Laboratories that put thin metal films on small samples often wait for time on a floor-standing machine. They need a desktop thermal evaporation coater: it heats a charge under high vacuum, and the vapour settles on the sample. It stands on an ordinary bench and is run by one person, who wants to watch the charge melt.

The machine must take the usual tungsten boats and wire baskets, and coat from three materials without being opened. The laboratory may add its own second 100 A supply to evaporate two materials at once. Heat-sensitive samples up to 80 mm square must be water cooled. Thickness is read during coating. Nobody may reach live mains with a finger, and the sources must be dead whenever the chamber or the electrics are open.

The laboratory provides an earthed 230 V outlet, a 600 W backing pump with a KF16 hose, which is powered from the coater, and water, vent gas and process gas in 6 mm hose. We expect to build 40 a year.

| Subject | Target or limit |
|---|---|
| Samples | wafers of 100, 76.2 and 50.8 mm; slides 76 x 26 mm; 12.7 mm microscope stubs |
| Source supply | 12 V, 100 A |
| Free length of a source between its grips | 50 to 80 mm, set for each |
| Source to sample | adjustable, 100 to 140 mm at least |
| Film thickness | within 10% over the middle 50 mm, at the longest distance |
| Thickness reading | steps of 0.2 nm or finer |
| Pressure | 5e-5 mbar or lower |
| Bench space, closed | 700 wide, 800 deep, 650 mm high |
| Height needed to open it | 1000 mm |
| Mass without backing pump | 80 kg |
| Any part lifted off by the user | 5 kg |
| Mains current, backing pump included | 10 A |
| Water pressure | up to 3 bar |

## Design

**What the vacuum and the current ask for**

Air presses on a 300 mm chamber with 0.1013 N/mm² x π/4 x 300² = 7.2 kN. One source takes 100 A. With the laboratory's second supply running, the shared return carries 200 A. The mains budget is tight: source supply 6.3 A, 24 V supply 0.8 A and backing pump 3.3 A.

**1. Chamber on top, electrics underneath**

Side by side, a 324 mm baseplate and a 410 mm chassis need 734 mm before any walls, and the bench gives 700. One behind the other, with the chassis turned, they would just fit, but the 176 mm that the pump needs under the baseplate would then stand half empty. So I stack them. The cabinet is 520 wide and its deck is 295 high, which lets the turbopump hang under the baseplate and over the chassis.

**2. A loose glass cylinder and a flat lid**

The user wants to see the charge. A bell jar of the same bore, 7 mm wall and 250 mm straight height, with a hemispherical top, weighs about 5.7 kg and stands some 150 mm higher than the cylinder. It breaks both the 5 kg and the 650 mm limits.

- The borosilicate cylinder is 300 outside, 250 high and 7 thick. With its gaskets and bands it weighs about 4 kg.
- The pump's cage sets the diameter. It reaches 139.5 mm from the axis, and the gasket's bore begins at 141.5.
- The lid is 10 mm 6061. Away from its blind stud holes it bends at 1.24 x 0.101 x (150/10)² = 28 MPa. In stainless steel it would weigh 6.5 kg; in aluminium it weighs 2.2 kg.
- L-shaped FKM gaskets grip the glass. Weight makes the first seal and the air does the rest.
- A clear polycarbonate guard, 342 outside and 5 thick, stands loose on the deck round the glass. If the glass broke, the air would do 0.1013 x π/4 x 286² x 256 = 1.7 million N mm, or 1.7 kJ, of work, and throw its 3.6 kg about at 30 m/s. A shard 100 mm square would carry 73 J. Polycarbonate that stretches by half at 50 MPa takes up 25 J/cm³, so 3 cm³, or 6 cm² of the wall, stop it.

**3. A baseplate that carries everything**

It is 304, 20 mm thick. The holes for the pump's M8 claws run 17.5 mm deep including the drill's point, so 2.5 mm of metal is left under the vacuum. Its 12 mm rim rests on the deck. Seven 26 mm holes take standard 1 inch feedthroughs.

**4. A turbopump**

A diffusion pump's heater, some 400 W, would take about 1.7 A of a full mains budget. The 90 l/s turbopump runs on 24 V and takes 120 W, or about 0.5 A. It sits off centre behind a mesh cage, so that debris from the sources doesn't fall into it.

**5. Three sources, four pins, one supply**

Three separate pairs of grips would need six sealed, water-cooled pins. A common plate on one side brings that to four.

- Each source has its own copper slide. Slides and plate move along the source, and the gap runs from 39 to 90 mm. The outer slides travel 30 mm and the middle one 25.5, since the sensor's port stands behind its tail. So the longest source goes in the middle. The clamps take boats 0.2 mm thick and up to 20 mm wide, and baskets of 0.8 mm wire in a groove; other thicknesses are to be tried.
- Three supplies of 127 mm would fill 381 of the chassis' 410 mm and leave no room for the 115 mm logic supply beside them. One supply feeds all three sources through changeover contactors.
- The bus bar is 20 x 4 mm. At its 6.6 mm holes 53.6 mm² remain, or 1.9 A/mm².
- The contactors not in use lead to rear terminals for the second supply.

**6. Interlocks and guards**

All four contactor coils are fed through the door's reed switch, the water flow switch and the gauge's set-point contact. If one opens, the pins part from the supply and from the rear terminals. Mains terminals are finger-safe or shrouded. Those on the rail lie behind a screwed guard, and only the breaker's nose stands out of it.

**7. Distance, rotation and shutter**

At 154 mm, film from a small central source is 1 - 1/(1 + (25/154)²)² = 5% thinner at the edge of the middle 50 mm. The outer sources stand 26 mm off the axis. With a still sample their film would vary by 19% over the same area, so the holder turns at 20 rpm.

The shutter is a 92 mm blade that swings 75° on an upright shaft. When it is shut, the worst ray from a source to a 100 mm wafer crosses it 44 mm from its centre, inside its 46 mm radius. Below about 130 mm from source to sample, the blade has to be lowered with the holder. An outer source of 50 mm beside one of 80 stands 7.5 mm further along: its worst ray crosses the blade 45 mm from the centre, and the blade has to be lowered from about 140 mm.

**8. Water above electrics**

Sensor and cold plate are fed side by side, then the four pins in series. Under these joints lies a sheet roof that slopes 3° and sheds drips through slots in the floor. A second roof covers the mains guard.

**How each family is made at 40 a year**

- Cabinet: laser-cut DC01, folded or rolled, welded and powder coated. Every hole is in the flat blank or drilled by jig.
- Fascia and trims: cast polyurethane, since 40 a year doesn't carry a steel mould. Castings shrink, so each is fixed at one place and its other screws stand in slots.
- Ports, plugs, bulkhead: turned 304, with sealing faces cut square to their threads.
- Pins: turned copper. Slides, common plate and clamps: milled copper.
- Tray, dividers, blade, shield: bare stainless sheet, because paint or zinc has no place in the vacuum.
- Shrouds: printed flame-retardant ABS with heat-set inserts.
- Glass guard: polycarbonate sheet, dried, bent hot round a drum and welded at the seam.

**Bought**

Turbopump, gauge, valves, supplies, contactors, breaker, relay, filter, touch panel, oscillator and crystal, flow switch, gearmotors, fans, bearings, O-rings, vacuum clamps, hose fittings, boats and baskets.

**Order of assembly**

1. Weld and coat the cabinet; fit feet, wall fittings, fans, fascia and screen.
2. Build the chassis on the bench and slide it in through the rear door's opening.
3. Fit inlet, switch shroud and foreline valve.
4. Fit ports, gauge, valves, shutter drive, turbopump, pins and source tray to the baseplate, and lower it through the deck.
5. Connect the foreline and the heavy cables, fit the pump socket, slide in the drip roof, and lead the return cable round it to the common pin.
6. Fit source holders, cage, blade, sample holder, sensor and cold plate.
7. Lay the last hoses; test for water leaks, and for vacuum leaks with glass, lid and glass guard set on.
8. Fit mains guard, door and side panels, then glass and lid; test for earth continuity, with the probe in the front of the baseplate's rim; set on the glass guard, which covers that hole.

**Check against the brief**

| Target | Verdict |
|---|---|
| Samples | Met: wafers, slides and stubs have seats with clip threads beside them. From the rim threads the clips' toes end 38.8 mm from the centre, just past the edge of the 76.2 mm wafer. For this wafer the clips are moved to threads 45 mm from the centre, in the floor of the 100 mm pocket. There the toes lie 30.5 mm from the centre and reach 0.5 + 0.7 = 1.2 mm deep; a 0.38 mm wafer's face lies 1.2 - 0.38 = 0.82 mm deep, so they press on it |
| Cooled sample, 80 mm | Met with the turning holder taken off: the 100 mm square plate is large enough. An 80 mm sample covers the threads for the M2 clips, so four clips on the M3 corner threads hold it. Its corners lie 65.8 - 56.6 = 9.2 mm from their screws, and their toes reach 14.5 mm. The plate stays about 210 mm from the sources |
| Three materials, or two at once | Met by the circuit. With two at once the common plate meets its pin on 41 mm² at 200 A; heat there is to be tested |
| 12 V, 100 A | Met by the supply's rating. Heat in the joints is to be tested: solid sections have 50 mm² or more, but a holder meets its pin on only 41 mm² |
| Free length 50 to 80 mm | Met: 39 to 90 for one length, and any mix of 50 to 80 with the longest source in the middle. Mixed loads need 80 - 50 = 30 mm of travel, which the outer slides have. It makes their tails 4.5 mm longer, and the middle one has only 2 mm to the neck of the sensor's port, so it keeps 25.5 mm. With the common plate set for 80 mm, the outer gaps go down to 50 and the middle one to 54.5 |
| Distance 100 to 140 mm | Met on the turning holder: about 67 to 158 mm. Missed on the cold plate, which is fixed at about 210 mm: its stay and tubes must let it be lowered |
| Thickness within 10% | 5% calculated on the turning holder; to be tested. Missed on the still cold plate with an outer source: 1 - 1/(1 + (51/210)²)² = 11%, and more when it is lowered. A way to turn the plate, or to centre it over each source, has to be worked out |
| Reading 0.2 nm | Missed with the sample nearer than about 109 mm, where the crystal is shaded. Its head must sit lower, on shorter tubes; the height from which it sees past the holder at 100 mm has to be worked out. Elsewhere to be tested; 1 Hz on a 6 MHz crystal is about 0.05 nm of aluminium |
| 5e-5 mbar | To be tested |
| Bench space | Met: 591 x 715 x 581 mm over valve, feet, knobs and lid nuts |
| Opening height | Met: 849 mm as the glass guard, 268 mm high, is lifted over the lid nuts at 581 mm; 813 mm as the glass clears the sensor |
| 80 kg | Met by estimate: 62 kg specified, nearer 70 by summing pieces and wire; to be weighed |
| 5 kg lifted | Met: glass 4 kg, lid 2.2 kg, glass guard 1.7 kg |
| 10 A | To be tested: the currents add to 10.4 A, and about 9.9 A if the pump motor's lag is counted. There is no reserve, so a source supply that draws less must be chosen |
| 3 bar water | To be tested at 4.5 bar |
| Dead when open, no live mains in reach | Missed for the side panels: they are screwed on, but no switch sees them removed. Each needs a reed switch in series with the door's; the places of switches and magnets and the way of the wires have to be worked out. Chamber, rear door, side panels and finger reach are to be tested on every machine |

Weak spots:

- The glass guard's wall is reckoned, not tried. An evacuated glass must be broken inside it, to show that wall and seam hold the shards.
- There is no water shut-off valve or leak sensor; the tap is the user's. A burst hose could wet live mains, so a leak sensor in the cabinet must close a normally shut valve ahead of the water inlet. Their places and wiring have to be worked out.
- With the sample nearer than about 145 mm, the crystal's head must be swung outward to see past the holder. Nearer than about 109 mm it loses sight of the sources even so, and the layer is ended by time.
- Unless the crystal's head is swung outward, the shut blade shades it too, so the rate can only be trimmed after opening.

The model below doesn't yet have the lower crystal head, the movable cold plate, the more efficient source supply, the side panels' switches, or the leak sensor with its valve. All of them hold up its release, and so does the glass guard's trial.

design.py (build123d, millimetres) builds the pieces and their assembly, and ends with product, the parts list, where each made piece names the folder of its shop programs. Its other words: bodies: what moves as one, the first standing still; joins: how the copies of a body hold; joints: a tree, each at 0 in the pose drawn; after: joints that move first; stops: copies that meet at the end of a range; cables: drawn only; order: each copy with the way it comes from, and how far; show: about six seconds of the product at work; along: threaded on before the wire is fixed; yearly: how many are made in a year; spec: the ratings, loads, sizes and flows of such a product; drives: what moves each axis; tools: tool points with their payload; harnesses: wires and cables with their ends, holds and runs, cut to length. Part 1 of 7:

FILE: design.py
"""Desktop thermal evaporation coater: three resistive sources under a glass cylinder, on a turbo-pumped cabinet.

The origin lies on the floor under the chamber's axis. The rear faces -y, the screen +y; the operator's left is +x.
"""

from functools import cache
from math import asin, atan2, copysign, cos, degrees, pi, radians, sin, sqrt, tan

from build123d import *


def polar(r, angle, about=(0, 0)):
    return (about[0] + r * cos(radians(angle)), about[1] + r * sin(radians(angle)))


def circle_of(count, diameter, start=0, about=(0, 0)):
    return [polar(diameter / 2, start + 360 * k / count, about) for k in range(count)]


def corners_of(dx, dy, about=(0, 0)):
    return [(about[0] + i * dx / 2, about[1] + j * dy / 2) for i in (-1, 1) for j in (-1, 1)]


def pair_of(dx, dy, about=(0, 0)):
    return [(about[0] + i * dx / 2, about[1] + i * dy / 2) for i in (-1, 1)]


# ---- Standards
CLEAR = {2: 2.4, 3: 3.4, 4: 4.5, 5: 5.5, 6: 6.6, 8: 9}  # clearance holes
COARSE = {2: 0.4, 3: 0.5, 4: 0.7, 5: 0.8, 6: 1, 8: 1.25, 10: 1.5, 12: 1.75, 14: 2}  # ISO metric pitches
POINT, TAP_RUNOUT = 0.3, 2  # a drill's point in diameters; the core hole under a blind thread in pitches
CLINCH, CLINCH_SHANK = {3: (4.2, 6.3, 1.5), 4: (5.4, 7.9, 2)}, 0.9  # self-clinching nuts: hole, body, height
CONICAL = {6: (6.4, 14, 1.5), 8: (8.4, 18, 2)}  # DIN 6796 spring washers, pressed flat
HOSE_D, HOSE_SOCKET, BULKHEAD_MOUTH, FORK_L, FORK_PORTS = 6, 12, -22, 34, pair_of(10.5, 0)  # push-in fittings
SUNK_HEAD = 2.24  # ISO 10642, in diameters
G18, G38, SMA = (9.73, 0.907), (16.66, 1.337), (6.35, 0.706)  # G1/8, G3/8 and 1/4-36: diameter, pitch
G18_SEAL, G38_SEAL, G38_RING = (10.4, 15.9, 2), (17.3, 23.8, 2), (17, 21, 1.5)  # two bonded seals and a flat ring, for the faces of G ports
G18_STUD, G38_STUD, G18_NIPPLE = 8, 9, (14, 5)  # studs from their shoulders, so that none reaches a port's floor; a nipple's hexagon
INSERT, INSERT_HOLE = (4, 5), 7  # threaded insert M3: diameter and length; the depth of its hole where it is heat-set
GROMMET_LIP = 2
SMA_LINE = (0.8, 4.1, 68)  # 50 ohm in glass: pin, insulator, and their length in a feedthrough
KF16, KF25 = (30, 17.2, 20), (40, 26.2, 28)  # ISO-KF: flange, recess, tube
KF_RIM, KF_RECESS, KF_TAPER, RING_WEB = 3, 2.5, 15, 3.9
ISO63_D, ISO63_RECESS, ISO63_DEPTH, ISO63_T, ISO63_BOLTS = 95, 70, 4.5, 12, 110  # ISO-K 63
KF16_SEAL, KF25_SEAL, ISO63_SEAL = (18, 5), (28, 5), (73, 5.3)  # their O-rings: bore, cord

# ---- Cabinet
WIDTH, WALL, FLOOR_T, CORNER_R = 520, 2, 3, 20
FLOOR_Z, DECK_Z, LEDGE_Z = 26, 295, 385
REAR_Y, LEDGE_Y, NOSE_Y, NOSE_Z = -308, -188, 338, 107
REAR_LEAN, FRONT_LEAN, CHIN_LEAN = 2, 23, 32
SIDE_X, INNER_X = WIDTH / 2, WIDTH / 2 - WALL
CREST_Y = REAR_Y + (LEDGE_Z - FLOOR_Z) * tan(radians(REAR_LEAN))
BROW_Y = NOSE_Y - (DECK_Z - NOSE_Z) * tan(radians(FRONT_LEAN))
CHIN_Y = NOSE_Y - (NOSE_Z - FLOOR_Z) * tan(radians(CHIN_LEAN))
BACK_PATH = [(REAR_Y, FLOOR_Z), (CREST_Y, LEDGE_Z), (LEDGE_Y, LEDGE_Z), (LEDGE_Y, DECK_Z - WALL)]
DECK_PATH = [(LEDGE_Y, DECK_Z), (BROW_Y, DECK_Z), (NOSE_Y, NOSE_Z), (CHIN_Y, FLOOR_Z)]
SIDE_OUTLINE = [BACK_PATH[0], *[(*p, CORNER_R) for p in BACK_PATH[1:3]], DECK_PATH[0], *[(*p, CORNER_R) for p in DECK_PATH[1:3]], DECK_PATH[3]]
# The outer faces: z points out of the cabinet. On REAR, LEFT and RIGHT y is the height; on FRONT it runs up from the nose.
REAR = Plane((0, REAR_Y - FLOOR_Z * tan(radians(REAR_LEAN)), 0), (1, 0, 0), (0, *polar(1, 180 - REAR_LEAN)))
FRONT = Plane((0, NOSE_Y, NOSE_Z), (-1, 0, 0), (0, *polar(1, FRONT_LEAN)))
LEFT = Plane.YZ.offset(SIDE_X)
RIGHT = Plane.YZ.offset(-SIDE_X)  # z points inward, so that it shares the left wall's outlines
LEDGE = Plane.XY.offset(LEDGE_Z)
FEET = [(x, y) for x in (-245, 245) for y in (-279, 252)]
FOOT_D, FOOT_PAD_T, FOOT_THREAD, FOOT_BOSS_D, FOOT_BOSS_H = 51, 3, 10, 18, 12
RIB_Y, RIB_W, RIB_H, RIB_L = (-172, 178), 26, 20, 440
TIE_HOLE, TIE_PITCH, LIP_L, LIP_LEAN = 5, 10, 18, 35  # a rib's rear flange ends in a lip with holes for cable ties
RIB_LIP = Plane((0, *polar(LIP_L - 7, 90 - LIP_LEAN, (-RIB_W / 2, RIB_H))), (-1, 0, 0), (0, *polar(1, 180 - LIP_LEAN)))

PANEL_OUTLINE = [(-129, 270, 5), (212, 270, 5), (269, 135, 5), (222, 60, 5), (-134, 60, 5)]
PANEL_SCREWS = [(-122, 262), (207, 262), (260, 135), (218, 68), (-126, 68)]
PANEL_GAP, FRAME_LAP, FRAME_LEDGE = 0.6, 14, 15
TRIM_OUTLINE = [(-108, 250, 6), (-45, 250, 6), (-7, 143, 20), (250, 143, 9), (219, 90, 6), (-61, 90, 42)]
TRIM_T, TRIM_EDGE_R = 7, 4
TRIM_SCREWS = [(-70, 230), (-25, 118), (95, 116), (205, 116)]
TRIM_FIXED, FLOAT_W, FLOAT_RUN = TRIM_SCREWS[1], 3.8, 1  # a casting's other screws stand in slots: width, and run each way
PILOT_D = 2.3  # for tapping screws of 2.9

DOOR_AT, DOOR_W, DOOR_H, DOOR_T, DOOR_DEPTH, DOOR_GAP = (26, 168), 425, 210, 1.5, 18, 1.5
PIVOT_IN, PIVOT_D, PIVOT_SHOULDER, LUG_GAP = 9.5, 5, 4, 2
PIVOT_Z = DOOR_AT[1] - DOOR_H / 2 + PIVOT_IN - 1  # the open door clears the sill
GUSSET_H, GUSSET_HEEL, GUSSET_TAB, GUSSET_TAB_W, GUSSET_STUDS = 62, 6, (19, 36), 11, [(17, 1), (55, 1)]  # from the pivot
LUG = (8, 14, 14)
STOP_W, STOP_LAP, STOP_REACH = 40, 24, 32
DOOR_PAD, PAD_DOWN, PAD_SQUEEZE = (36, 10, 4), 3, 1  # sponge on the stop: it takes up coat and folding, and keeps the pawls on their keepers
STOP_DEPTH = DOOR_DEPTH + DOOR_PAD[2] - PAD_SQUEEZE
REED_DOWN, REED_D, REED_L, REED_GAP, MAGNET = 22, 8, 30, 4, (10, 3)  # the door's interlock
REED_AT = (DOOR_AT[0], DOOR_AT[1] + DOOR_H / 2 - REED_DOWN)
FLOOR_STUDS = [(-238, -205), (-205, -215), (243, -225), (244, -10), (-243, 0)]  # earth for inlet, terminals, door and side panels
DOOR_STUD, PANEL_STUD, STUD_FLANGE = (165, 100), (0, 105), 0.8
SCREEN_CLAMP = (80, 8, 14)  # length; behind and before its screws
LATCH_PITCH, LATCH_UP, LATCH_HOLE, LATCH_TRAVEL = 307, 75, (26, 40), 7
PAWL_W, KEEPER, COAT_ROOM = 16, (30, 12, 4), 0.4  # room for the powder coat, 0.08 a face, behind the pawls and round the latches
LATCH_GRIP, LINTEL_Z = WALL + KEEPER[2] + COAT_ROOM, DOOR_AT[1] + DOOR_H / 2 + DOOR_GAP
LATCHES = pair_of(LATCH_PITCH, 0, (DOOR_AT[0], DOOR_AT[1] + LATCH_UP))

# Rear face, as (x, height)
TERMINALS = [(-225, z) for z in (346, 298, 250, 191)]  # three sources and the common
KNOBS = [TERMINALS[0], TERMINALS[3]]
TERMINAL_HOLE, TERMINAL_BORE, INSULATOR_D, INSULATOR_H, BACKING_D, BACKING_H = 20, 14.5, 37, 16, 30, 6
INSULATOR_DISH, SPANNER_HOLES, SPANNER_HOLE = (31, 1), pair_of(0, 25), (3, 4)  # diameter and depth; places
TERMINAL_AF, TERMINAL_HEAD, TERMINAL_THREAD, TERMINAL_L, LUG_THREAD, LUG_DEPTH = 17, 7, 14, 36, 8, 16
KNOB_STUD, KNOB_NUT_H = 20, 6.8  # past its nut and a lug of 4, 9.2 of a knob's stud are in the terminal
WATER_IN, WATER_OUT, EARTH_AT = (-60, 335), (-10, 335), (119, 335)
REAR_PLUGS, REMOTE_AT = [(-225, 155), (-211, 120)], (-240, 120)
INLET_AT, INLET_HOLE, INLET_PITCH, INLET_PINS = (-228, 85), (27.5, 20), 40, [(-7, -2), (0, 2), (7, -2)]  # IEC 60320 C14
# Ledge, as (x, y)
LARGE_PLUGS, SMALL_PLUGS = [(x, -233) for x in (-110, 110)], [(x, -233) for x in (-55, 0, 55)]
# Left wall, as (y, height)
FAN_AT, FAN_PITCH, FAN_DEPTH, GRILLE_SLOT = (-206, 225), 71.5, 25, 4
GRILLE = [(14, 5, 78, 44), (22, 4, 10, 70), (30, 3, 39, 102), (38, 3, 102, 104)]  # radius, slots, first angle, arc
GAS_ROW = [(-258.5 + 33.5 * k, 154) for k in range(4)]
SIDE_PLUGS, GAS_FITTINGS = GAS_ROW[0::2], GAS_ROW[1::2]
SOCKET_AT, SOCKET_HOLE, SOCKET_PITCH, SOCKET_DEPTH, FLAP_PIN = (-233, 91), 44, 38, 22, (31, 16.5)
SOCKET_SCREWS = corners_of(SOCKET_PITCH, SOCKET_PITCH, SOCKET_AT)
SHROUD_WALL, SOCKET_SHROUD, SOCKET_GROMMET = 2, (49, 38), (7, 11)  # side, and depth from the wall's outer face; bore and hole
FORELINE_AT = (-171, 91)
BULKHEAD_AF, BULKHEAD_HEX, VALVE_L, VALVE_STEM, ADAPTER_L, VALVE_BORE, HANDLE_SCREW_Z = 24, 5, 36, 16, 15.5, 8, 26.5
VALVE_OUT = BULKHEAD_HEX + G38_SEAL[2]
ADAPTER_OUT, RING_LAND = VALVE_OUT + VALVE_L + G38_RING[2], 0.8
VALVE_PORT, BULKHEAD_SHANK, BULKHEAD_IN = 9, 21, 32  # the last two, to the shank's nose and to the inner flange, from the wall's outer face
NOSE_SEAL, NOSE_H = (10, 1.5), 1.15  # the nose bottoms in the inner flange and leaves the O-ring round it squeezed by 23%
COLLAR_D, COLLAR_L, COLLAR_FLATS, COLLAR_DEPTH, COLLAR_RELIEF = 24, 13, 22, 11, 2
SWITCH_AT, SWITCH_HOLE, SWITCH_TABS = (-175, 85), (30, 22), (20, 11)  # on the right wall
INLET_BODY, SWITCH_BODY = (27, 19.5), (29.8, 21.8)
TAB_SHROUD, SHROUD_SLIT = (32, 23, 46), (27, 10)  # over the tabs of each: the room inside, and depth from the wall's outer face
INLET_SCREWS, SWITCH_SCREWS = (pair_of(INLET_PITCH, 0, about) for about in (INLET_AT, SWITCH_AT))
# Floor, as (x, y): a second fan blows room air at the turbo pump, and slots let out what runs off the drip roof
PUMP_FAN_AT, PUMP_FAN_HOLE, FLOOR_SLOT, FLOOR_GRILLE = (91, -35), 84, 8, [(22, 4, 61, 58), (34, 4, 55, 70)]
DRAINS = [(-187, y) for y in (-105, -40, 25, 90)]

# Fascia, on FRONT. Rows: place across at the nose and at the brow, thickness on deck, front and chin, and how far both ends are drawn in.
FASCIA_ENDS = [
    [(-231, -231, 1.5, 2, 1.5, 12), (-229.5, -229.5, 3, 4.5, 3.5, 6), (-226, -226, 4.5, 6, 5, 2), (-220, -220, 5, 7, 6, 0)],
    [(220, 220, 5, 9, 7, 0), (226, 226, 4.5, 7, 5, 2), (229.5, 229.5, 3, 4.5, 3.5, 6), (231, 231, 1.5, 2, 1.5, 12)],
]
FASCIA_STEPS = [  # blends from one row to another; between them it runs straight
    (FASCIA_ENDS[0][-1], (-198, -198, 6, 16, 12, 0)),
    ((112, 138, 6, 16, 12, 0), (124, 150, 11, 16, 14, 0)),
    ((170, 203, 11, 16, 14, 0), (178, 213, 6, 13, 11, 0)),
]
FASCIA_REAR_Y, FASCIA_HEM, FASCIA_CHIN = 192, 3, 46
SCREEN_AT, SCREEN_BEZEL, SCREEN_GLASS, SCREEN_BODY, SCREEN_DEPTH, SCREEN_SEAT = (-77, 95), (190, 138), (154, 92), (178, 126), 34, 5
SCREEN_DISH = [(198, 146, 6, SCREEN_SEAT), (248, 192, 22, 16.4)]  # floor and brim: size, radius, height
SCREEN_SCREWS = (160, 60)
SCOOP = [(61, 112, 141, 19, 12, 9), (46, 124, 153, 8, 22, 16.4)]  # left, right below, right above, foot, radius, height
SCOOP_TOP = 225
USB_AT, USB_SEAT, USB_POCKET, USB_HOLE, USB_SCREWS = (89, 60), 3, (30, 35), 24, (19, -24)  # D-size panel socket
USB_FLANGE, USB_FRAME_T = (26, 31, 3), 5
FASCIA_SCREWS = [(-203, 20), (-203, 180), (44, 20), (44, 180), (160, 20), (180, 180)]

# ---- Chamber. Heights on the baseplate count from its top face.
BASE_D, BASE_RIM, BASE_T, SPIGOT_D = 324, 12, 20, 298
BASE_Z = DECK_Z + BASE_RIM
BASE = Plane.XY.offset(BASE_Z)
BASE_SCREWS, BOND_AT = circle_of(6, 311), (104, -88)
RIM_TAP, CLAW_TAP, PILLAR_TAP, TRAY_TAP, BOND_TAP = 7.2, 13, 9, 8, 10  # depths of its blind threads
PROBE_HOLE = (4, 10)  # in the front of the rim: diameter, depth
GLASS_D, GLASS_H, GLASS_WALL = 300, 250, 7
GASKET_T, GASKET_SKIRT, GASKET_H, GASKET_BORE, GASKET_GRIP = 3, 2.6, 16.5, 283, 0.06
BAND_T, BAND_W, BAND_UP, BAND_SQUEEZE = 1, 13, 3, 0.6
LID_D, LID_T = 324, 10
LID_Z = BASE_Z + GLASS_H + 2 * GASKET_T
LID_STUDS, STUD_THREAD = corners_of(226, 92), 4
STUD_L, STUD_HOLE = 8, 5.2  # half of each stud stands out of its blind hole
LID_LIFT, GLASS_LIFT = 1000 - LID_Z - LID_T, 270
GLASS_GUARD, GLASS_GUARD_LIFT = (332, 342, LID_Z - DECK_Z), 286  # bore, outside and height: it clears lid and bands, and is lifted over the lid's nuts

PORT_HOLE, PORT_SHANK, PORT_THREAD, PORT_PITCH, PORT_L = 26, 25.4, 25, 1.5, 36  # baseplate hole and 1 inch baseplate bolt
PORT_HEAD_D, PORT_HEAD_H, PORT_SEAL = 38, 12, (30, 2.5)
PORT_STEP = (30, 1.9)  # centres the O-ring and sets its squeeze, in place of a face groove
PORT_THREAD_FROM, PORT_FLATS, FLATS_DEPTH = BASE_T - 1.5, 36, 9
POST_AT, SHUTTER_AT, GAUGE_AT = (0, 112), (-72, 0), (-86, -78)
SENSOR_PORT, PLATE_PORT, SENSOR_TURN, PLATE_TURN = (0, -113), (-113, 0), -30, -90
SIGNAL_PORTS = [(65, -93), (-62, 93)]  # crystal, holder motor
TOP_PORTS = [POST_AT, SHUTTER_AT, SENSOR_PORT, PLATE_PORT, *SIGNAL_PORTS]
SIGNAL_BORE, JACK_UP, JACK_DOWN = 6.5, 14, 58  # the feedthrough's ends, from the port's top: the lower stands 10 out of the shank
GAS_INLETS = [(81, 80), (-96, 52)]  # vent, reactive gas
GAS_AF, GAS_HEAD, GAS_HEX, GAS_CROWN, GAS_FILTER, FILTER_PRESS = 16, 9, 4, 14, (10, 2), 0.09
GAS_BORE, GAS_THROAT, GAS_PORT = 4, 3, 8.5  # the last is the depth of thread in a valve
GAS_SEAL_Z = [-BASE_T, -BASE_T - G18_SEAL[2] - G18_NIPPLE[1]]  # over and under the nipple's hexagon
GAUGE_DROP, GAUGE_HEAD, GAUGE_BORE, GAUGE_THREAD_H, GAUGE_VENT = 32, 6, 19, 8, 2
GAUGE_NOSE, GAUGE_FLATS = (22.3, 16), (24, 12, -14)  # the baffle's seat: diameter, top; for a spanner: across, width, middle
BAFFLE_D, BAFFLE_H, BAFFLE_ROOF, BAFFLE_WINDOW, BAFFLE_WINDOW_Z = 38, 38, 4, (16, 14), 24
BAFFLE_BORE, BAFFLE_SKIRT, BAFFLE_SCREW_Z = 22.5, (35.4, 9), 12.5  # the skirt hides the port's nut: bore, depth
PUMP_AT, PUMP_BORE = (91, -10), 60
PUMP_Z = BASE_Z - BASE_T - RING_WEB
PUMP_D, PUMP_H, PUMP_OUTLET = 94, 172, (75, 148)  # outlet: out from the axis, down from the flange
CLAW_ANGLES, CLAW_H = (45, 135, 225, 315), 24
CLAW_SCREWS = [polar(ISO63_BOLTS / 2, a, PUMP_AT) for a in CLAW_ANGLES]
CAGE_D, CAGE_H, CAGE_WALL, CAGE_FLAT, CAGE_ROOF, CAGE_SINK = 96, 57, 2.5, 34, 2.5, 1
CAGE_WINDOW, CAGE_RIB, CAGE_RIBS, CAGE_SCREWS = (8, 53), 8, (-120, 0, 120), (8, 30, 52)
MESH_T, MESH_PITCH, MESH_OPENING, STRIP_W, STRIP_T = 0.4, 3, 2, 6, 2
MESH_R, CAGE_SEAT = CAGE_D / 2 - CAGE_WALL, CAGE_D + 0.4
WINDOW_HALF, WINDOW_R = 36, 3.5  # a round window is two that overlap, each this angle from a rib
WINDOW_W = CAGE_D * sin(radians(WINDOW_HALF) - CAGE_RIB / CAGE_D)
CAGE_OPENINGS = [*[(side * a, WINDOW_W) for side in (-1, 1) for a in (WINDOW_HALF, CAGE_RIBS[2] - WINDOW_HALF)], (180, 44)]  # angle, width
SHIELD_D, SHIELD_T, SHIELD_R, SHIELD_SCREWS = 276, 0.5, 5, [(70, 46), (-50, -52)]

# Sources
SOURCE_PITCH, PIN_Y, SOURCE_SCREW = 26, 70, 5
SOURCE_X = [-SOURCE_PITCH, 0, SOURCE_PITCH]
PINS = [*[(x, -PIN_Y) for x in SOURCE_X], (0, PIN_Y)]  # the last is the common
PIN_D, PIN_TOP, PIN_HOLE, BUSH_D, BUSH_H = 12, 24, 15, 20, 9
PIN_BODY_D, PIN_FLATS, PIN_FOOT, PIN_WATER_Z, PIN_SEAL, PIN_SPACER = 24, 20, -72, -44, (15, 2.5), (21.4, 1.9)
PIN_WASHER, PIN_SPRING = (13, 20, 2), (13, 18, 1.1)  # the nut takes 1.5 N m, which is 4.6 MPa on the bush; the spring follows its creep
TONGUE_D, TONGUE_W, TONGUE_H, TONGUE_RUN, KEYWAY = 9, 5, 2, 3.5, (5.1, 2.2)  # the pin's tip keys its holder
YOKE_OUTLINE = [(-43, -94, 4), (43, -94, 4), (43, -66), (20, 94, 4), (-20, 94, 4), (-43, -66)]
YOKE_T, YOKE_DROP, YOKE_PLAY, YOKE_FEET = 5, 10, 0.1, pair_of(0, 60)
ELBOW_OUT, ELBOW_DOWN, PIN_TAP, PIN_FLATS_TOP = 16, 19, 13, -28
SLIDE_W, SLIDE_T, SLIDE_TAIL, SLIDE_NOSE, COMMON_TIP, COMMON_NOSE = 22, 5, 4.5, 36, 29, 30  # the tail counts from the end of the travel
# Toward the sources: the gap between the clamps is 90 to 34.5, and 90 to 39 at the middle slide, whose tail has the sensor's port behind it
SLIDE_RANGE, MIDDLE_RANGE, COMMON_RANGE = (-10.5, 19.5), (-10.5, 15), (-5.5, 20)
CLAMP_W, CLAMP_L, CLAMP_T, CLAMP_TOE, CLAMP_HEEL, CLAMP_GAP, CLAMP_SCREW_L = 20, 20, 3.8, 14, (14, 2), 0.2, 10
CLAMPS = [((x, y), turn) for y, turn in ((SLIDE_NOSE - CLAMP_TOE - PIN_Y, 0), (PIN_Y - COMMON_NOSE + CLAMP_TOE, 180)) for x in SOURCE_X]
BOAT_L, BOAT_W, BOAT_T, BASKET_WIRE = 90, 7, 0.2, 0.8
WIRE_GROOVE, GROOVE_L, HEEL_SLOT = 1.5, 9, (2.2, 1)  # a slot for each clamp's heel keeps it from turning: width, depth
SOURCE_Y, SOURCE_Z = (SLIDE_NOSE - COMMON_NOSE) / 2, PIN_TOP + SLIDE_T
TRAY_W, TRAY_L, TRAY_H, TRAY_END_H, TRAY_T, TRAY_R = 84, 94, 41, 20, 0.8, 12
DIVIDER_L, DIVIDER_FOOT, DIVIDER_SLOT, TRAY_SCREWS = 72, 16, (4, 19), (46, 44)
DIVIDER_RUNS = [((x, -COMMON_NOSE - DIVIDER_SLOT[0]), (x, DIVIDER_SLOT[1] - DIVIDER_SLOT[0] / 2 - COMMON_NOSE)) for x, _ in pair_of(SOURCE_PITCH, 0)]

# Shutter
SHUTTER_SWING, SHUTTER_Z, BLADE_D, BLADE_T = 75, 129, 92, 0.8
SHAFT_D, SHAFT_TOP = 8, 171
BLADE_FLAT_Z = 30  # from here up a flat keeps the blade's angle at every height
JOURNAL_D, SHAFT_FOOT, SHAFT_FLAT, SHAFT_SEAL, SHAFT_GROOVE, SHAFT_SEAL_Z = 6, -51, 10, (5, 2), (5, 2.65), (-8, -14)
BEARING_D, BEARING_W, BEARING_GAP, BEARING_PRESS = 13, 5, 4, 0.014  # 686 in an N7 seat
BEARING_Z = [-PORT_L + BEARING_W + BEARING_GAP, -PORT_L]
SHOULDER_Z = BEARING_Z[0] + BEARING_W
BLADE_BLOCK, BLADE_SCREWS = (-7, 12, 20, 10), pair_of(0, 13, (8, 0))  # from, to, width, height
COUPLING_D, COUPLING_L, COUPLING_SCREWS, VANE_D, VANE_T, VANE_NOTCH = 16, 28, (9, 21), 40, 1.5, 3
PILLARS, PILLAR_L, PILLAR_THREAD = [(0, -38), (-16, 26), (16, 26)], 50, 7
PILLAR_FEET = [(SHUTTER_AT[0] + x, SHUTTER_AT[1] + y) for x, y in PILLARS]
MOTOR_PLATE, MOTOR_PLATE_T, MOTOR_PILOT, MOTOR_SCREWS = (50, -45, 33), 3, 12, circle_of(4, 31)
MOTOR_PLATE_Z = -BASE_T - PILLAR_L - MOTOR_PLATE_T
LIMIT_ANGLES, LIMIT_SCREW_R = (270 - SHUTTER_SWING / 2, 270 + SHUTTER_SWING / 2), 29.5
NOTCH_RUN = [polar(VANE_D / 2 + out, LIMIT_ANGLES[0]) for out in (2, -4)]
VANE_PIN, VANE_PIN_R, VANE_PIN_ANGLE, VANE_SLOT, DOWEL_PRESS = (4, 12), 18.5, 60, 5, 0.02  # a dowel in a slot of the vane is the hard stop
VANE_PIN_AT, OVERRUN = polar(VANE_PIN_R, VANE_PIN_ANGLE), round(degrees((VANE_SLOT - VANE_PIN[0]) / 2 / VANE_PIN_R), 1)

# Sample holder. Its heights count from the arm's axis.
ROD_D, ROD_PLAY, ROD_EDGE, POST_TOP, ARM_Z, ARM_OFFSET = 8, 0.06, 0.8, 238, 223, 12
POST_WASHER, POST_RECESS = (20, 3), (25, 1)  # diameter, height
ARM_REACH, ARM_TURN = sqrt(POST_AT[1] ** 2 - ARM_OFFSET**2), degrees(asin(ARM_OFFSET / POST_AT[1]))
ROD_FLAT, POST_SOCKET, POST_SCREW_Z, ARM_SOCKET, ARM_VENT = 3.3, 26, 7, 16, 3  # the flat counts from the rod's axis
POST_FLAT, ARM_FLAT = POST_SOCKET + POST_WASHER[1], ARM_SOCKET - 1
POST_BLOCK = (-10, 22, 20)  # from, to, square
HOUSING_W, HOUSING_TAIL, HOUSING_NOSE, HOUSING_TOP, HOUSING_UNDER, HOUSING_BOSS, HOUSING_FOOT = 26, 10, 34, 11, -7, 19, -19
ARM_SCREW_Y, LEAD_HOLE, LEAD_AT = 28, 6, (5.5, 6.5)
SPIN_FACE, SPIN_BORE, SPIN_PILOT, SPIN_POCKET, SPIN_CORNERS, CORNER_DRILL = -13, 16, (4, 0.7), (12.2, 10.2, 3.1), corners_of(9.4, 7.4), 4
SPIN_BEARING, SPIN_SEAT, SPIN_LIP, SPIN_PRESS = (6, 10, 2.5), -18.2, 8.6, 0.005  # a pair of MR106 on a k5 journal and the housing's lip
SPIN_BEARING_Z = [SPIN_SEAT, SPIN_SEAT + SPIN_BEARING[2]]
LEAD_BUSH, LEAD_SCREW = (4.5, LEAD_HOLE + 0.08, 24), (18, LEAD_AT[1])  # bore, outside with its press, and length; its set screw
STEM_D, STEM_BODY, STEM_SCREWS, HOLDER_TOP = 12, 15.6, (6, 13.2), -35
STEM_SHOULDER, STEM_L, STEM_RECESS = (7.2, SPIN_SEAT - HOLDER_TOP), SPIN_SEAT + 2 * SPIN_BEARING[2] - HOLDER_TOP, SPIN_PILOT[0] + 0.3
SPIGOT_PIN, SPIGOT_L, SPIGOT_SEAT, SPIGOT_FLAT = 6, 10, 2, (2, 5)  # the flat: from the axis, length
HOLDER_D, HOLDER_T, TWEEZER_SLOT = 112, 5, (10, 2.2)
WAFER_POCKETS = [(100.6, 0.5), (76.8, 1.2), (51.4, 1.9)]  # for wafers of 100, 76.2 and 50.8: diameter, depth
STUB_SEATS, STUB_SEAT, STUB_PIN = pair_of(0, 60), (13, 2.8), 3.3  # for microscope stubs of 12.7 with a pin of 3.2
SLIDE_POCKET = (77, 27, 1.9)  # for a microscope slide of 76 x 26
CLIP_W, CLIP_T, CLIP_R, CLIP_PATH = 4.5, 0.25, 1.2, [(3, 0), (9, 1.2), (14.5, -0.8), (17, 0.2)]  # from the screw: knee, hump, toe, lip
RIM_HOLES, INNER_HOLES = circle_of(4, 106.6, 45), [(30, -17.5), (15, 0), (9, 17), (30, 9)]
CLIP_HOLES = RIM_HOLES + [p for x, y in INNER_HOLES for p in pair_of(2 * x, 2 * y)] + circle_of(4, 90, 45)  # the last four are for the wafer of 76.2
CLIPS = [*[(p, 0) for p in RIM_HOLES[:3]], *[(p, WAFER_POCKETS[1][1]) for p in CLIP_HOLES[4:6]], (CLIP_HOLES[6], WAFER_POCKETS[2][1])]  # place, depth
TWEEZER_RUNS = [(polar(24, a), polar(HOLDER_D / 2, a)) for a in range(0, 360, 90)]

# Water-cooled sensor and cold plate; each stands on its port, with y toward what it feeds
WATER_HEAD_H, WATER_NECK, WATER_BORE, WATER_RING, UNION_THREAD, UNION_Z = 19, 22, 17, (9, 11), 32, (33, 41)
UNION_SEAL, UNION_GROOVE = (20, 2), (19.8, 25.2, 1.5)
UNION_NUT_D, UNION_NUT_H, UNION_LIP, PLUG_D, PLUG_H, PLUG_COLLAR = 36, 11, 3, 26, 11, (30, 2)
TUBE_D, TUBE_BORE, TUBE_FOOT, TUBE_SOCKET, BRAZE_GAP = 3, 2, -60, 5, 0.1
NIPPLE_D, NIPPLE_L, NIPPLE_STEM, NIPPLE_GROOVE, PLUG_PILOT = 5, 15, 4, (3.6, -7.5, -6), 4
REDUCER_L, REDUCER_MOUTH = 28, HOSE_SOCKET - NIPPLE_L
COIL_R, COIL_PITCH, COIL_TURNS, COIL_X, COIL_HEADING, COIL_ENTRY, LEAD_Z = 7.5, 6, 28, 9.5, 165, 4.6, 241
TUBE_LEGS = [polar(-COIL_R - COIL_ENTRY, a, polar(COIL_R, a - 90, (x, 0))) for x, a in ((-COIL_X, COIL_HEADING), (COIL_X, COIL_HEADING + 180))]
LEAD_X = [COIL_R - COIL_X, COIL_R + COIL_X]
HEAD_AT, HEAD_W, HEAD_L, HEAD_Z, HEAD_VENT = (COIL_R, 46), 26, 26, (-3, 9), (1.5, -5)  # the vent: diameter, y
CRYSTAL_D, CRYSTAL_T, CRYSTAL_SEAT, CAP_Z, CAP_THREAD, CAP_D, CAP_WINDOW, JACK_Z = 14, 0.3, 14.2, -7, 18, 22, 8, 4.5
CRYSTAL_ROOM = 0.5  # the depth of the seat in the cap: the cap bottoms on the head, and only the contact presses on the crystal
CRYSTAL_Z = CAP_Z - CRYSTAL_ROOM
CAP_PITCH, CAP_DEPTH, CAP_RELIEF, CONTACT_D, JACK_TAP, CROSS_D, HEAD_CROSS = 0.5, 3.5, 1.1, 6, 7.2, 2.5, HEAD_L / 2 - 3
COLD_SIDE, COLD_T, COVER_T, COLD_MIDDLE, RETURN_X = 100, 5, 1, (-COIL_X, -PLATE_PORT[0]), 32
COLD_EDGE = COLD_MIDDLE[1] - COLD_SIDE / 2
CHANNEL_W, CHANNEL_DEPTH = 5, 3.8
CHANNEL = [(LEAD_X[0], 72), (LEAD_X[0], 93), (-37, 93), (-37, 135), (18, 135), (18, 93), (RETURN_X, 93), (RETURN_X, 72)]
COLD_TUBES = [(LEAD_X[0], 0), (RETURN_X, 0)]
COLD_HOLES = {3: corners_of(93, 93, COLD_MIDDLE), 2: circle_of(6, 73, 0, COLD_MIDDLE)}  # by thread
PLATE_CLIP_W, PLATE_CLIP_PATH = 7, [(4, 0), (9, 2.2), (14.5, 0), (17, 1)]  # from the screw, like the sample clip's
STAY_D, STAY_R, STAY_FOOT = 6, 8, (-COIL_X, 0, UNION_Z[1] + PLUG_H)
STAY_DOWEL = (TUBE_D, 2 * TUBE_SOCKET)  # brazed into stay and plate

# ---- Chassis and what stands on it, as (x, y)
CHASSIS_AT, CHASSIS_W, CHASSIS_L, CHASSIS_T, CHASSIS_LIP = (25, -5), 410, 530, 2, 14
BOSS_D, BOSS_H = 14, 12
CHASSIS_BOSSES = [(x, y) for x in (-166, 216) for y in (-260, -60, 250)]
CHASSIS_Z = FLOOR_Z + FLOOR_T + BOSS_H
CHASSIS = Plane.XY.offset(CHASSIS_Z + CHASSIS_T)
SUPPLY_AT, SUPPLY, SUPPLY_SCREWS = (-92, 100), (127, 278, 84), (100, 292)
SUPPLY_POLES, SUPPLY_POLE_Z, SUPPLY_INPUT, SUPPLY_CONTROL = pair_of(44, 0, (0, -SUPPLY[1] / 2 - 12)), (54, 66), (35, 22), (-10, 120)
LOGIC_AT, LOGIC, LOGIC_SCREWS = (148, 130), (115, 215, 30), (90, 229)
LOGIC_TERMINALS, LOGIC_TERMINAL_Z, TERMINAL_PITCH = (28.5, -5, -28.5), 23, 9.5  # mains, turbo, board
BOARD_AT, BOARD, BOARD_SCREWS, STANDOFF_D, STANDOFF_H = (31, 160), (100, 160, 1.6), [(x, y) for x in (-45, 45) for y in (-75, 0, 75)], 4.2, 10
BOARD_R, BOARD_HOLE = 3, 3.2
STANDOFFS = [(BOARD_AT[0] + x, BOARD_AT[1] + y) for x, y in BOARD_SCREWS]
# The board's sockets: place, turn, and for each thing that it serves the nets from pin to pin. No two have the same number of pins.
SOCKETS = {
    "J1": ((41, -55), 90, {"supply": "+24V GND"}),
    "J2": ((-20, -72), 0, {"coil1": "COIL K1", "coil2": "COIL K2", "coil3": "COIL K3", "main": "COIL MAIN", "relay": "V24 RELAY", "flow": "DOOR FLOW NTC GND"}),
    "J3": ((42, 20), 90, {"fan": "V24 GND", "reed": "V24 DOOR"}),
    "J4": ((-42, -52), 90, {"motor": "OPEN SHUT", "limit1": "V24 LIMIT1 GND", "limit2": "V24 LIMIT2 GND"}),
    "J5": ((-42, -22), 90, {"gauge": "V24 GND PRESSURE FLOW COIL", "leak": "V24 LEAK", "holder": "SPIN GND"}),
    "J6": ((26, -72), 0, {"turbo": "START READY GND", "vent": "V24 VENT", "blower": "V24 GND"}),
    "J7": ((42, 52), 90, {"screen": "V24 GND BUS_A BUS_B GND GND"}),
    "J8": ((-42, 30), 90, {"supply": "SET1 ON1 AMPS1 GND FAULT GND", "remote": "SET2 ON2 AMPS2 GND"}),
    "J9": ((7, -72), 0, {"oscillator": "+5V QUARTZ GND"}),
}
CONTACTORS, MAIN_AT, CONTACTOR_SCREWS, CONTACTOR_H = [(x, -115) for x in (-135, -85, -35)], (15, -101), (0, 56), 58
CHANGEOVER_POLES, MAIN_POLES = [(10, -10), (-10, -10), (0, 14)], pair_of(28, 0)  # common, make and break contact; bus bar and feed
BUS_W, BUS_T, BUS_END = 20, 4, 10
PIN_POLES, STUD_POLES, BUS_POLES = ([(x + dx, y + dy) for x, y in CONTACTORS] for dx, dy in CHANGEOVER_POLES)
MAIN_OUT, MAIN_IN = ((MAIN_AT[0] + dx, MAIN_AT[1]) for dx, _ in MAIN_POLES)
BUS_SCREWS = [*BUS_POLES, MAIN_OUT]
RAIL_AT, RAIL_L, RAIL_SCREWS = (-82, -220), 156, (142, 0)
BLOCK_X, BREAKER_X, RELAY_X, BLOCK_PITCH, BLOCK_ROWS = -130, -80, -35, 8, (-31, -22, 22, 31)
BLOCK, BREAKER, RELAY = (24, 72, 36, 40), (35, 82, 52, 76), (16, 78, 40, 68)  # width, length, height at the shoulders and in the middle
BREAKER_ENTRY, RELAY_ENTRY = 36, 30  # the height of the one, the other from the rail
FILTER_AT, FILTER, FILTER_SCREWS = (35, -225), (50, 64, 26), (0, 76)
FILTER_ENTRIES, FILTER_HEADER = (12, 44), 14
FLOW_AT, FLOW_SCREWS, FLOW_PORT = (146, -235), (0, 40), (38, 18)
OSCILLATOR_AT, OSCILLATOR, OSCILLATOR_SCREWS = (65, -120), (28, 56, 22), (0, 68)
OSCILLATOR_JACK = 18
BRIDGE_X, BRIDGE_SPAN, BRIDGE_T, BRIDGE_LEG, BRIDGE_BEAM, BRIDGE_FOOT, BRIDGE_SCREW, LEG_TIE = -77, 148, 4, 19, 16, 22, 14, 36
BRIDGES = [(-174, 150, 0), (-268, 142, 180)]  # for the source cables and for the mains wires: y, height, turn
BRIDGE_CREST = 16  # the first rises so far over its beam, to carry the guard's roof
BRIDGE_LEGS = [x for x, _ in pair_of(BRIDGE_SPAN, 0, (BRIDGE_X, 0))]
# The breaker stands upright on a bracket and faces the door
BRACKET_AT, BRACKET_W, BRACKET_SCREWS, BREAKER_H = (BREAKER_X, -201), 40, (24, 0), 78
# A guard and two sloping roofs keep fingers and drips from the electrics; their heights count from the chassis
DRAIN_SLOPE = 3
GUARD_X, GUARD_Y, GUARD_T, GUARD_H = (-160, 70), (BRIDGES[1][0] + BRIDGE_T - STANDOFF_H, BRIDGES[0][0] - BRIDGE_T), 1, 147.5
GUARD_WINDOW, GUARD_SCREW_Z = (37, 43), (57, 117)  # the breaker's nose fills the window to 1 all round
GUARD_SCREWS = [(x, z) for x in BRIDGE_LEGS for z in GUARD_SCREW_Z]
EAVE, EAVE_LIP, EAVE_SIDE, CREST_SCREW_Z = (-293, 147), 10, 10, 160  # the guard's roof: its gutter as (y, height), lip, and overhang at the side
GUARD_ROOF = Plane((0, *EAVE), (1, 0, 0), (0, *polar(1, 90 + DRAIN_SLOPE)))
ROOF_Y, ROOF_L, ROOF_T, ROOF_H, ROOF_RIM, ROOF_LIP, ROOF_SPACER = (-135, 112), 226, 1, 88, 10, 20, 30
ROOF_SCREWS, BUMPER, BUMPERS = [(y, 75) for y in (-15, 90)], (16, 12), [(-42, y) for y in (-25, 95)]  # as (y, height); on the supply's lid
ROOF_X = SUPPLY_AT[0] - SUPPLY[0] / 2 - ROOF_SPACER
ROOF_UNDER = Plane((ROOF_X, 0, ROOF_H)).rotated((0, -DRAIN_SLOPE, 0))
# Over each pole of the source supply a hole with a blind grommet lets a key through the drip roof
KEY_HOLE, KEY_HOLES = 20, [(SUPPLY_AT[0] + x - ROOF_X, SUPPLY_AT[1] + y) for x, y in SUPPLY_POLES]
EAR_T = 2  # mounting ears of the bought units
UNIT_SCREWS = [
    *corners_of(*SUPPLY_SCREWS, SUPPLY_AT), *corners_of(*LOGIC_SCREWS, LOGIC_AT), *pair_of(*FILTER_SCREWS, FILTER_AT),
    *pair_of(*FLOW_SCREWS, FLOW_AT), *pair_of(*OSCILLATOR_SCREWS, OSCILLATOR_AT), *[p for c in (*CONTACTORS, MAIN_AT) for p in pair_of(*CONTACTOR_SCREWS, c)],
]
BRIDGE_SCREWS = [p for y, _, turn in BRIDGES for p in pair_of(BRIDGE_SPAN, 0, polar(BRIDGE_SCREW, turn - 90, (BRIDGE_X, y)))]
BRIDGE_SCREWS += pair_of(*BRACKET_SCREWS, polar(BRIDGE_SCREW, 90, BRACKET_AT))
CHASSIS_NUTS = UNIT_SCREWS + BRIDGE_SCREWS + pair_of(*RAIL_SCREWS, RAIL_AT)
GAUGE_SOCKET, TURBO_DRIVE, TURBO_SOCKETS, COIL_LEADS = (30, -86), 72, pair_of(28, 0, (0, -148)), (14, -42)  # out from the axis, height
SCREEN_SOCKET, SCREEN_USB, TIE_H = (10, -30), (55, 5), 5

CUT, HERE = Mode.SUBTRACT, [(0, 0)]


# ---- Sketches
def outline(*corners):
    """A polygon of (x, y) corners; (x, y, r) is rounded."""
    with BuildSketch() as sketch:
        Polygon(*[c[:2] for c in corners], align=None)
        for x, y, r in (c for c in corners if len(c) == 3):
            fillet(sketch.vertices().sort_by_distance((x, y, 0))[0], r)
    return sketch.sketch


def oblong(w, h, r=0, at=HERE):
    with BuildSketch() as sketch:
        with Locations(*at):
            RectangleRounded(w, h, r) if r else Rectangle(w, h)
    return sketch.sketch


def slot(width, *points):
    """A round-ended slot along a line of points."""
    with BuildSketch() as sketch:
        for a, b in zip(points, points[1:]):
            SlotCenterPoint((Vector(a) + Vector(b)) / 2, b, width)
    return sketch.sketch


def floating_slots(places, fixed):
    """Screw slots that point at the one place where a casting is fixed, so that it can shrink and grow."""
    with BuildSketch() as sketch:
        for p in (Vector(p) for p in places if p != fixed):
            SlotCenterPoint(p, p + (Vector(fixed) - p).normalized() * FLOAT_RUN, FLOAT_W)
    return sketch.sketch


def arc_slots(width, arcs, about=(0, 0)):
    """Round-ended slots on arcs of (radius, first angle, arc)."""
    with BuildLine() as lines:
        paths = [CenterArc(about, *arc) for arc in arcs]
    with BuildSketch() as sketch:
        for path in paths:
            SlotArc(path, width)
    return sketch.sketch


def grille(width, rings, about):
    """Rings of (radius, slots, first angle, arc)."""
    return arc_slots(width, [(r, first + 360 * k / n, arc) for r, n, first, arc in rings for k in range(n)], about)

def grown(shape, by):
    with BuildSketch() as sketch:
        add(shape)
        offset(amount=by)
    return sketch.sketch


def folded(path, t, r):
    """The section of a sheet that lies to the right of path, with bends of inside radius r."""
    points = [Vector(p) for p in path]
    ways = [(b - a).normalized() for a, b in zip(points, points[1:])]
    near, far = [], []
    for p, a, b in zip(points, [ways[0], *ways], [*ways, ways[-1]]):
        q, turn = p + Vector(a.Y + b.Y, -a.X - b.X) * (t / (1 + a.dot(b))), a.cross(b).Z
        radii = [(), ()] if abs(turn) < 1e-9 else [(r,), (r + t,)] if turn > 0 else [(r + t,), (r,)]
        near.append((p.X, p.Y, *radii[0]))
        far.append((q.X, q.Y, *radii[1]))
    return outline(*near, *far[::-1])


def channel(width, height, t):
    """A U that stands on y = 0, bent at one thickness."""
    return folded([(width / 2, height), (width / 2, 0), (-width / 2, 0), (-width / 2, height)], t, t)


def kf_profile(size, z=0, way=1):
    """Half the section of a KF flange whose face lies at z and looks along way: from the recess's floor round to the tube."""
    flange, recess, tube = size
    back = KF_RIM + (flange - tube) / 2 * tan(radians(KF_TAPER))
    return [(d / 2, z - way * depth) for d, depth in ((recess, KF_RECESS), (recess, 0), (flange, 0), (flange, KF_RIM), (tube, back))]


# ---- Features; each works on the piece that is being built, from z0 to z1 over the plane "on"
def pad(sketch, z0, z1, on=Plane.XY, mode=Mode.ADD):
    extrude(on.offset(z0) * sketch, z1 - z0, dir=on.z_dir, mode=mode)


def pocket(sketch, z0, z1, on=Plane.XY):
    pad(sketch, z0, z1, on, CUT)


def block(x0, x1, y0, y1, z0, z1, mode=Mode.ADD):
    pad(outline((x0, y0), (x1, y0), (x1, y1), (x0, y1)), z0, z1, mode=mode)


def boss(d, z0, z1, at=HERE, on=Plane.XY, mode=Mode.ADD):
    with BuildSketch() as sketch:
        with Locations(*at):
            Circle(d / 2)
    pad(sketch.sketch, z0, z1, on, mode)


def bore(d, z0, z1, at=HERE, on=Plane.XY):
    boss(d, z0, z1, at, on, CUT)


def turned(*profile, on=Plane.XY, mode=Mode.ADD):
    """A profile of (radius, z), revolved."""
    revolve(on.location * (Plane.XZ * outline(*profile)), Axis(on.origin, on.z_dir), mode=mode)


def ring(inner, outer, z0, z1, mode=Mode.ADD):
    turned((inner / 2, z0), (outer / 2, z0), (outer / 2, z1), (inner / 2, z1), mode=mode)


def rod(d, z0, z1, edge=0.5):
    """A round bar with both ends chamfered."""
    turned((0, z0), (d / 2 - edge, z0), (d / 2, z0 + edge), (d / 2, z1 - edge), (d / 2 - edge, z1), (0, z1))


def hexagon(af, z0, z1, on=Plane.XY, mode=Mode.ADD):
    with BuildSketch() as sketch:
        RegularPolygon(af / 2, 6, major_radius=False)
    pad(sketch.sketch, z0, z1, on, mode)


def core_of(d, pitch=None):
    """The tap drill."""
    return round(d - (pitch or COARSE[d]) + 0.001, 1)


def root_of(d, pitch=None):
    """The diameter just under an outside thread."""
    return round(d - 1.3 * (pitch or COARSE[d]), 1)


def drilled(d, mouth, floor, at=HERE, on=Plane.XY):
    """A blind hole that ends in the drill's point."""
    tip = floor + copysign(POINT * d, floor - mouth)
    for p in at:
        turned((0, mouth), (d / 2, mouth), (d / 2, floor), (0, tip), on=Plane(on.location * Pos(*p)), mode=CUT)


def blind_thread(d, mouth, end, at=HERE, on=Plane.XY):
    bore(d, *sorted((mouth, end)), at, on)
    drilled(core_of(d), end, end + copysign(TAP_RUNOUT * COARSE[d], end - mouth), at, on)


def threaded_end(d, shoulder, tip, relief=0, pitch=None):
    """An outside thread, chamfered to its root, with a relief groove at the shoulder."""
    r, root, out = d / 2, root_of(d, pitch) / 2, copysign(1, tip - shoulder)
    neck = [(root, shoulder), (root, shoulder + out * relief)] if relief else []
    turned((0, shoulder), *neck, (r, shoulder + out * relief), (r, tip - out * (r - root)), (root, tip), (0, tip))


def top_edges(piece):
    return piece.faces().filter_by(Plane.XY).sort_by(Axis.Z)[-1].outer_wire().edges()


# ---- Cabinet
def make_floor():
    rear = REAR_Y + WALL / cos(radians(REAR_LEAN)) + FLOOR_T * tan(radians(REAR_LEAN))
    with BuildPart() as floor:
        block(-INNER_X, INNER_X, rear, CHIN_Y - WALL * cos(radians(CHIN_LEAN)), 0, FLOOR_T)
        bore(FOOT_THREAD + 1, 0, FLOOR_T, FEET)
        pocket(oblong(60, 4, 1.9, [(x, 266 + 8 * k) for x in range(-175, 176, 70) for k in range(2)]), 0, FLOOR_T)  # air inlets
        pocket(oblong(60, 4, 1.9, [(x, -294 + 8 * k) for x in range(-175, 176, 70) for k in range(3)]), 0, FLOOR_T)
        pocket(grille(FLOOR_SLOT, FLOOR_GRILLE, PUMP_FAN_AT), 0, FLOOR_T)
        bore(CLEAR[3], 0, FLOOR_T, corners_of(FAN_PITCH, FAN_PITCH, PUMP_FAN_AT))
        pocket(oblong(6, 55, 2.9, DRAINS), 0, FLOOR_T)
    return floor.part


def make_foot_boss():
    with BuildPart() as nut:
        rod(FOOT_BOSS_D, 0, FOOT_BOSS_H)
        bore(FOOT_THREAD, 0, FOOT_BOSS_H)
    return nut.part


def make_chassis_boss():
    with BuildPart() as post:
        rod(BOSS_D, 0, BOSS_H)
        bore(5, 0, BOSS_H)
    return post.part


def side_blank():
    pad(outline(*SIDE_OUTLINE), 0, WALL)
    pocket(grown(outline(*PANEL_OUTLINE), PANEL_GAP), 0, WALL)


def make_left_wall():
    with BuildPart() as wall:
        side_blank()
        pocket(grille(GRILLE_SLOT, GRILLE, FAN_AT), 0, WALL)
        bore(CLEAR[3], 0, WALL, corners_of(FAN_PITCH, FAN_PITCH, FAN_AT))
        bore(16.5, 0, WALL, GAS_ROW)
        bore(SOCKET_HOLE, 0, WALL, [SOCKET_AT])
        bore(CLEAR[3], 0, WALL, SOCKET_SCREWS)
        bore(17, 0, WALL, [FORELINE_AT])
    return wall.part


def make_right_wall():
    with BuildPart() as wall:
        side_blank()
        pocket(oblong(*SWITCH_HOLE, at=[SWITCH_AT]), 0, WALL)
        bore(CLEAR[3], 0, WALL, SWITCH_SCREWS)
    return wall.part


def make_panel_frame():
    """Spot-welded behind a side wall; the panel lies on it, flush with the wall."""
    with BuildPart() as frame:
        pad(grown(outline(*PANEL_OUTLINE), FRAME_LAP), 0, WALL)
        pocket(grown(outline(*[c[:2] for c in PANEL_OUTLINE]), -FRAME_LEDGE), 0, WALL)
        bore(30, 0, WALL, [GAS_ROW[-1]])  # clears the gas fitting's nut
        bore(CLINCH[3][0], 0, WALL, PANEL_SCREWS)
    return frame.part


def make_side_panel():
    with BuildPart() as panel:
        pad(outline(*PANEL_OUTLINE), 0, WALL)
        bore(CLEAR[3], 0, WALL, [*PANEL_SCREWS, TRIM_FIXED])
        pocket(floating_slots(TRIM_SCREWS, TRIM_FIXED), 0, WALL)
    return panel.part


def make_left_trim():
    with BuildPart() as trim:
        pad(outline(*TRIM_OUTLINE), 0, TRIM_T)
        fillet(top_edges(trim), TRIM_EDGE_R)
        bore(INSERT[0], 0, INSERT[1], TRIM_SCREWS)
    return trim.part


def make_right_trim():
    with BuildPart() as trim:
        add(make_left_trim())
        mirror(about=Plane.YZ, mode=Mode.REPLACE)
    return trim.part


def make_back():
    """The rear wall, rolled over into the ledge."""
    with BuildPart() as back:
        pad(folded(BACK_PATH, WALL, CORNER_R - WALL), -INNER_X, INNER_X, Plane.YZ)
        pocket(oblong(DOOR_W + 2 * DOOR_GAP, DOOR_H + 2 * DOOR_GAP, 1, [DOOR_AT]), -WALL, 0, REAR)
        pocket(oblong(*INLET_HOLE, 2, [INLET_AT]), -WALL, 0, REAR)
        bore(CLEAR[3], -WALL, 0, INLET_SCREWS, REAR)
        bore(TERMINAL_HOLE, -WALL, 0, TERMINALS, REAR)
        bore(16.5, -WALL, 0, [*REAR_PLUGS, REMOTE_AT], REAR)
        bore(12.5, -WALL, 0, [WATER_IN, WATER_OUT], REAR)
        bore(CLEAR[6], -WALL, 0, [EARTH_AT], REAR)
        bore(20.5, -WALL, 0, LARGE_PLUGS, LEDGE)
        bore(12.5, -WALL, 0, SMALL_PLUGS, LEDGE)
    return back.part


def screen_opening():
    return oblong(SCREEN_BODY[0] + 1, SCREEN_BODY[1] + 1, 2, [SCREEN_AT])


def make_deck():
    """The deck, rolled down into the sloping front and the chin."""
    with BuildPart() as deck:
        pad(folded(DECK_PATH, WALL, CORNER_R - WALL), -INNER_X, INNER_X, Plane.YZ)
        bore(SPIGOT_D + 1, DECK_Z - WALL, DECK_Z)
        bore(CLEAR[4], DECK_Z - WALL, DECK_Z, BASE_SCREWS)
        pocket(screen_opening(), -WALL, 0, FRONT)
        bore(USB_HOLE, -WALL, 0, [USB_AT], FRONT)
        bore(CLEAR[3], -WALL, 0, pair_of(*USB_SCREWS, USB_AT), FRONT)
        pocket(floating_slots(FASCIA_SCREWS, USB_AT), -WALL, 0, FRONT)
    return deck.part


def make_deck_rib():
    knee = (-RIB_W / 2, RIB_H)
    with BuildPart() as rib:
        pad(folded([(RIB_W / 2, RIB_H), (RIB_W / 2, 0), (-RIB_W / 2, 0), knee, polar(LIP_L, 90 - LIP_LEAN, knee)], WALL, WALL), -RIB_L / 2, RIB_L / 2, Plane.YZ)
        bore(TIE_HOLE, -WALL, 0, [(x, 0) for x in range(-205, 206, TIE_PITCH)], RIB_LIP)
    return rib.part


def make_door():
    """A shallow pan; its outer face lies on z = 0."""
    bend = 2 * DOOR_T
    with BuildPart() as door:
        pad(channel(DOOR_H, DOOR_DEPTH, DOOR_T), bend - DOOR_W / 2, DOOR_W / 2 - bend, Plane.YZ)
        pad(channel(DOOR_W, DOOR_DEPTH, DOOR_T), bend - DOOR_H / 2, DOOR_H / 2 - bend, Plane.XZ)
        pocket(oblong(LATCH_HOLE[0] + COAT_ROOM, LATCH_HOLE[1] + COAT_ROOM, at=pair_of(LATCH_PITCH, 0, (0, LATCH_UP))), 0, DOOR_T)
        pocket(oblong(PAWL_W + 2, 2 * bend, at=pair_of(LATCH_PITCH, 0, (0, DOOR_H / 2))), LATCH_GRIP - 0.5, DOOR_DEPTH)  # notches for the pawls
        bore(PIVOT_D + 0.3, -DOOR_W / 2, DOOR_W / 2, [(PIVOT_Z - DOOR_AT[1], PIVOT_IN)], Plane.YZ)
        bore(4, -DOOR_W / 2, DOOR_W / 2, [(PIVOT_Z - DOOR_AT[1] + y, PIVOT_IN + z) for y, z in GUSSET_STUDS], Plane.YZ)
    return door.part
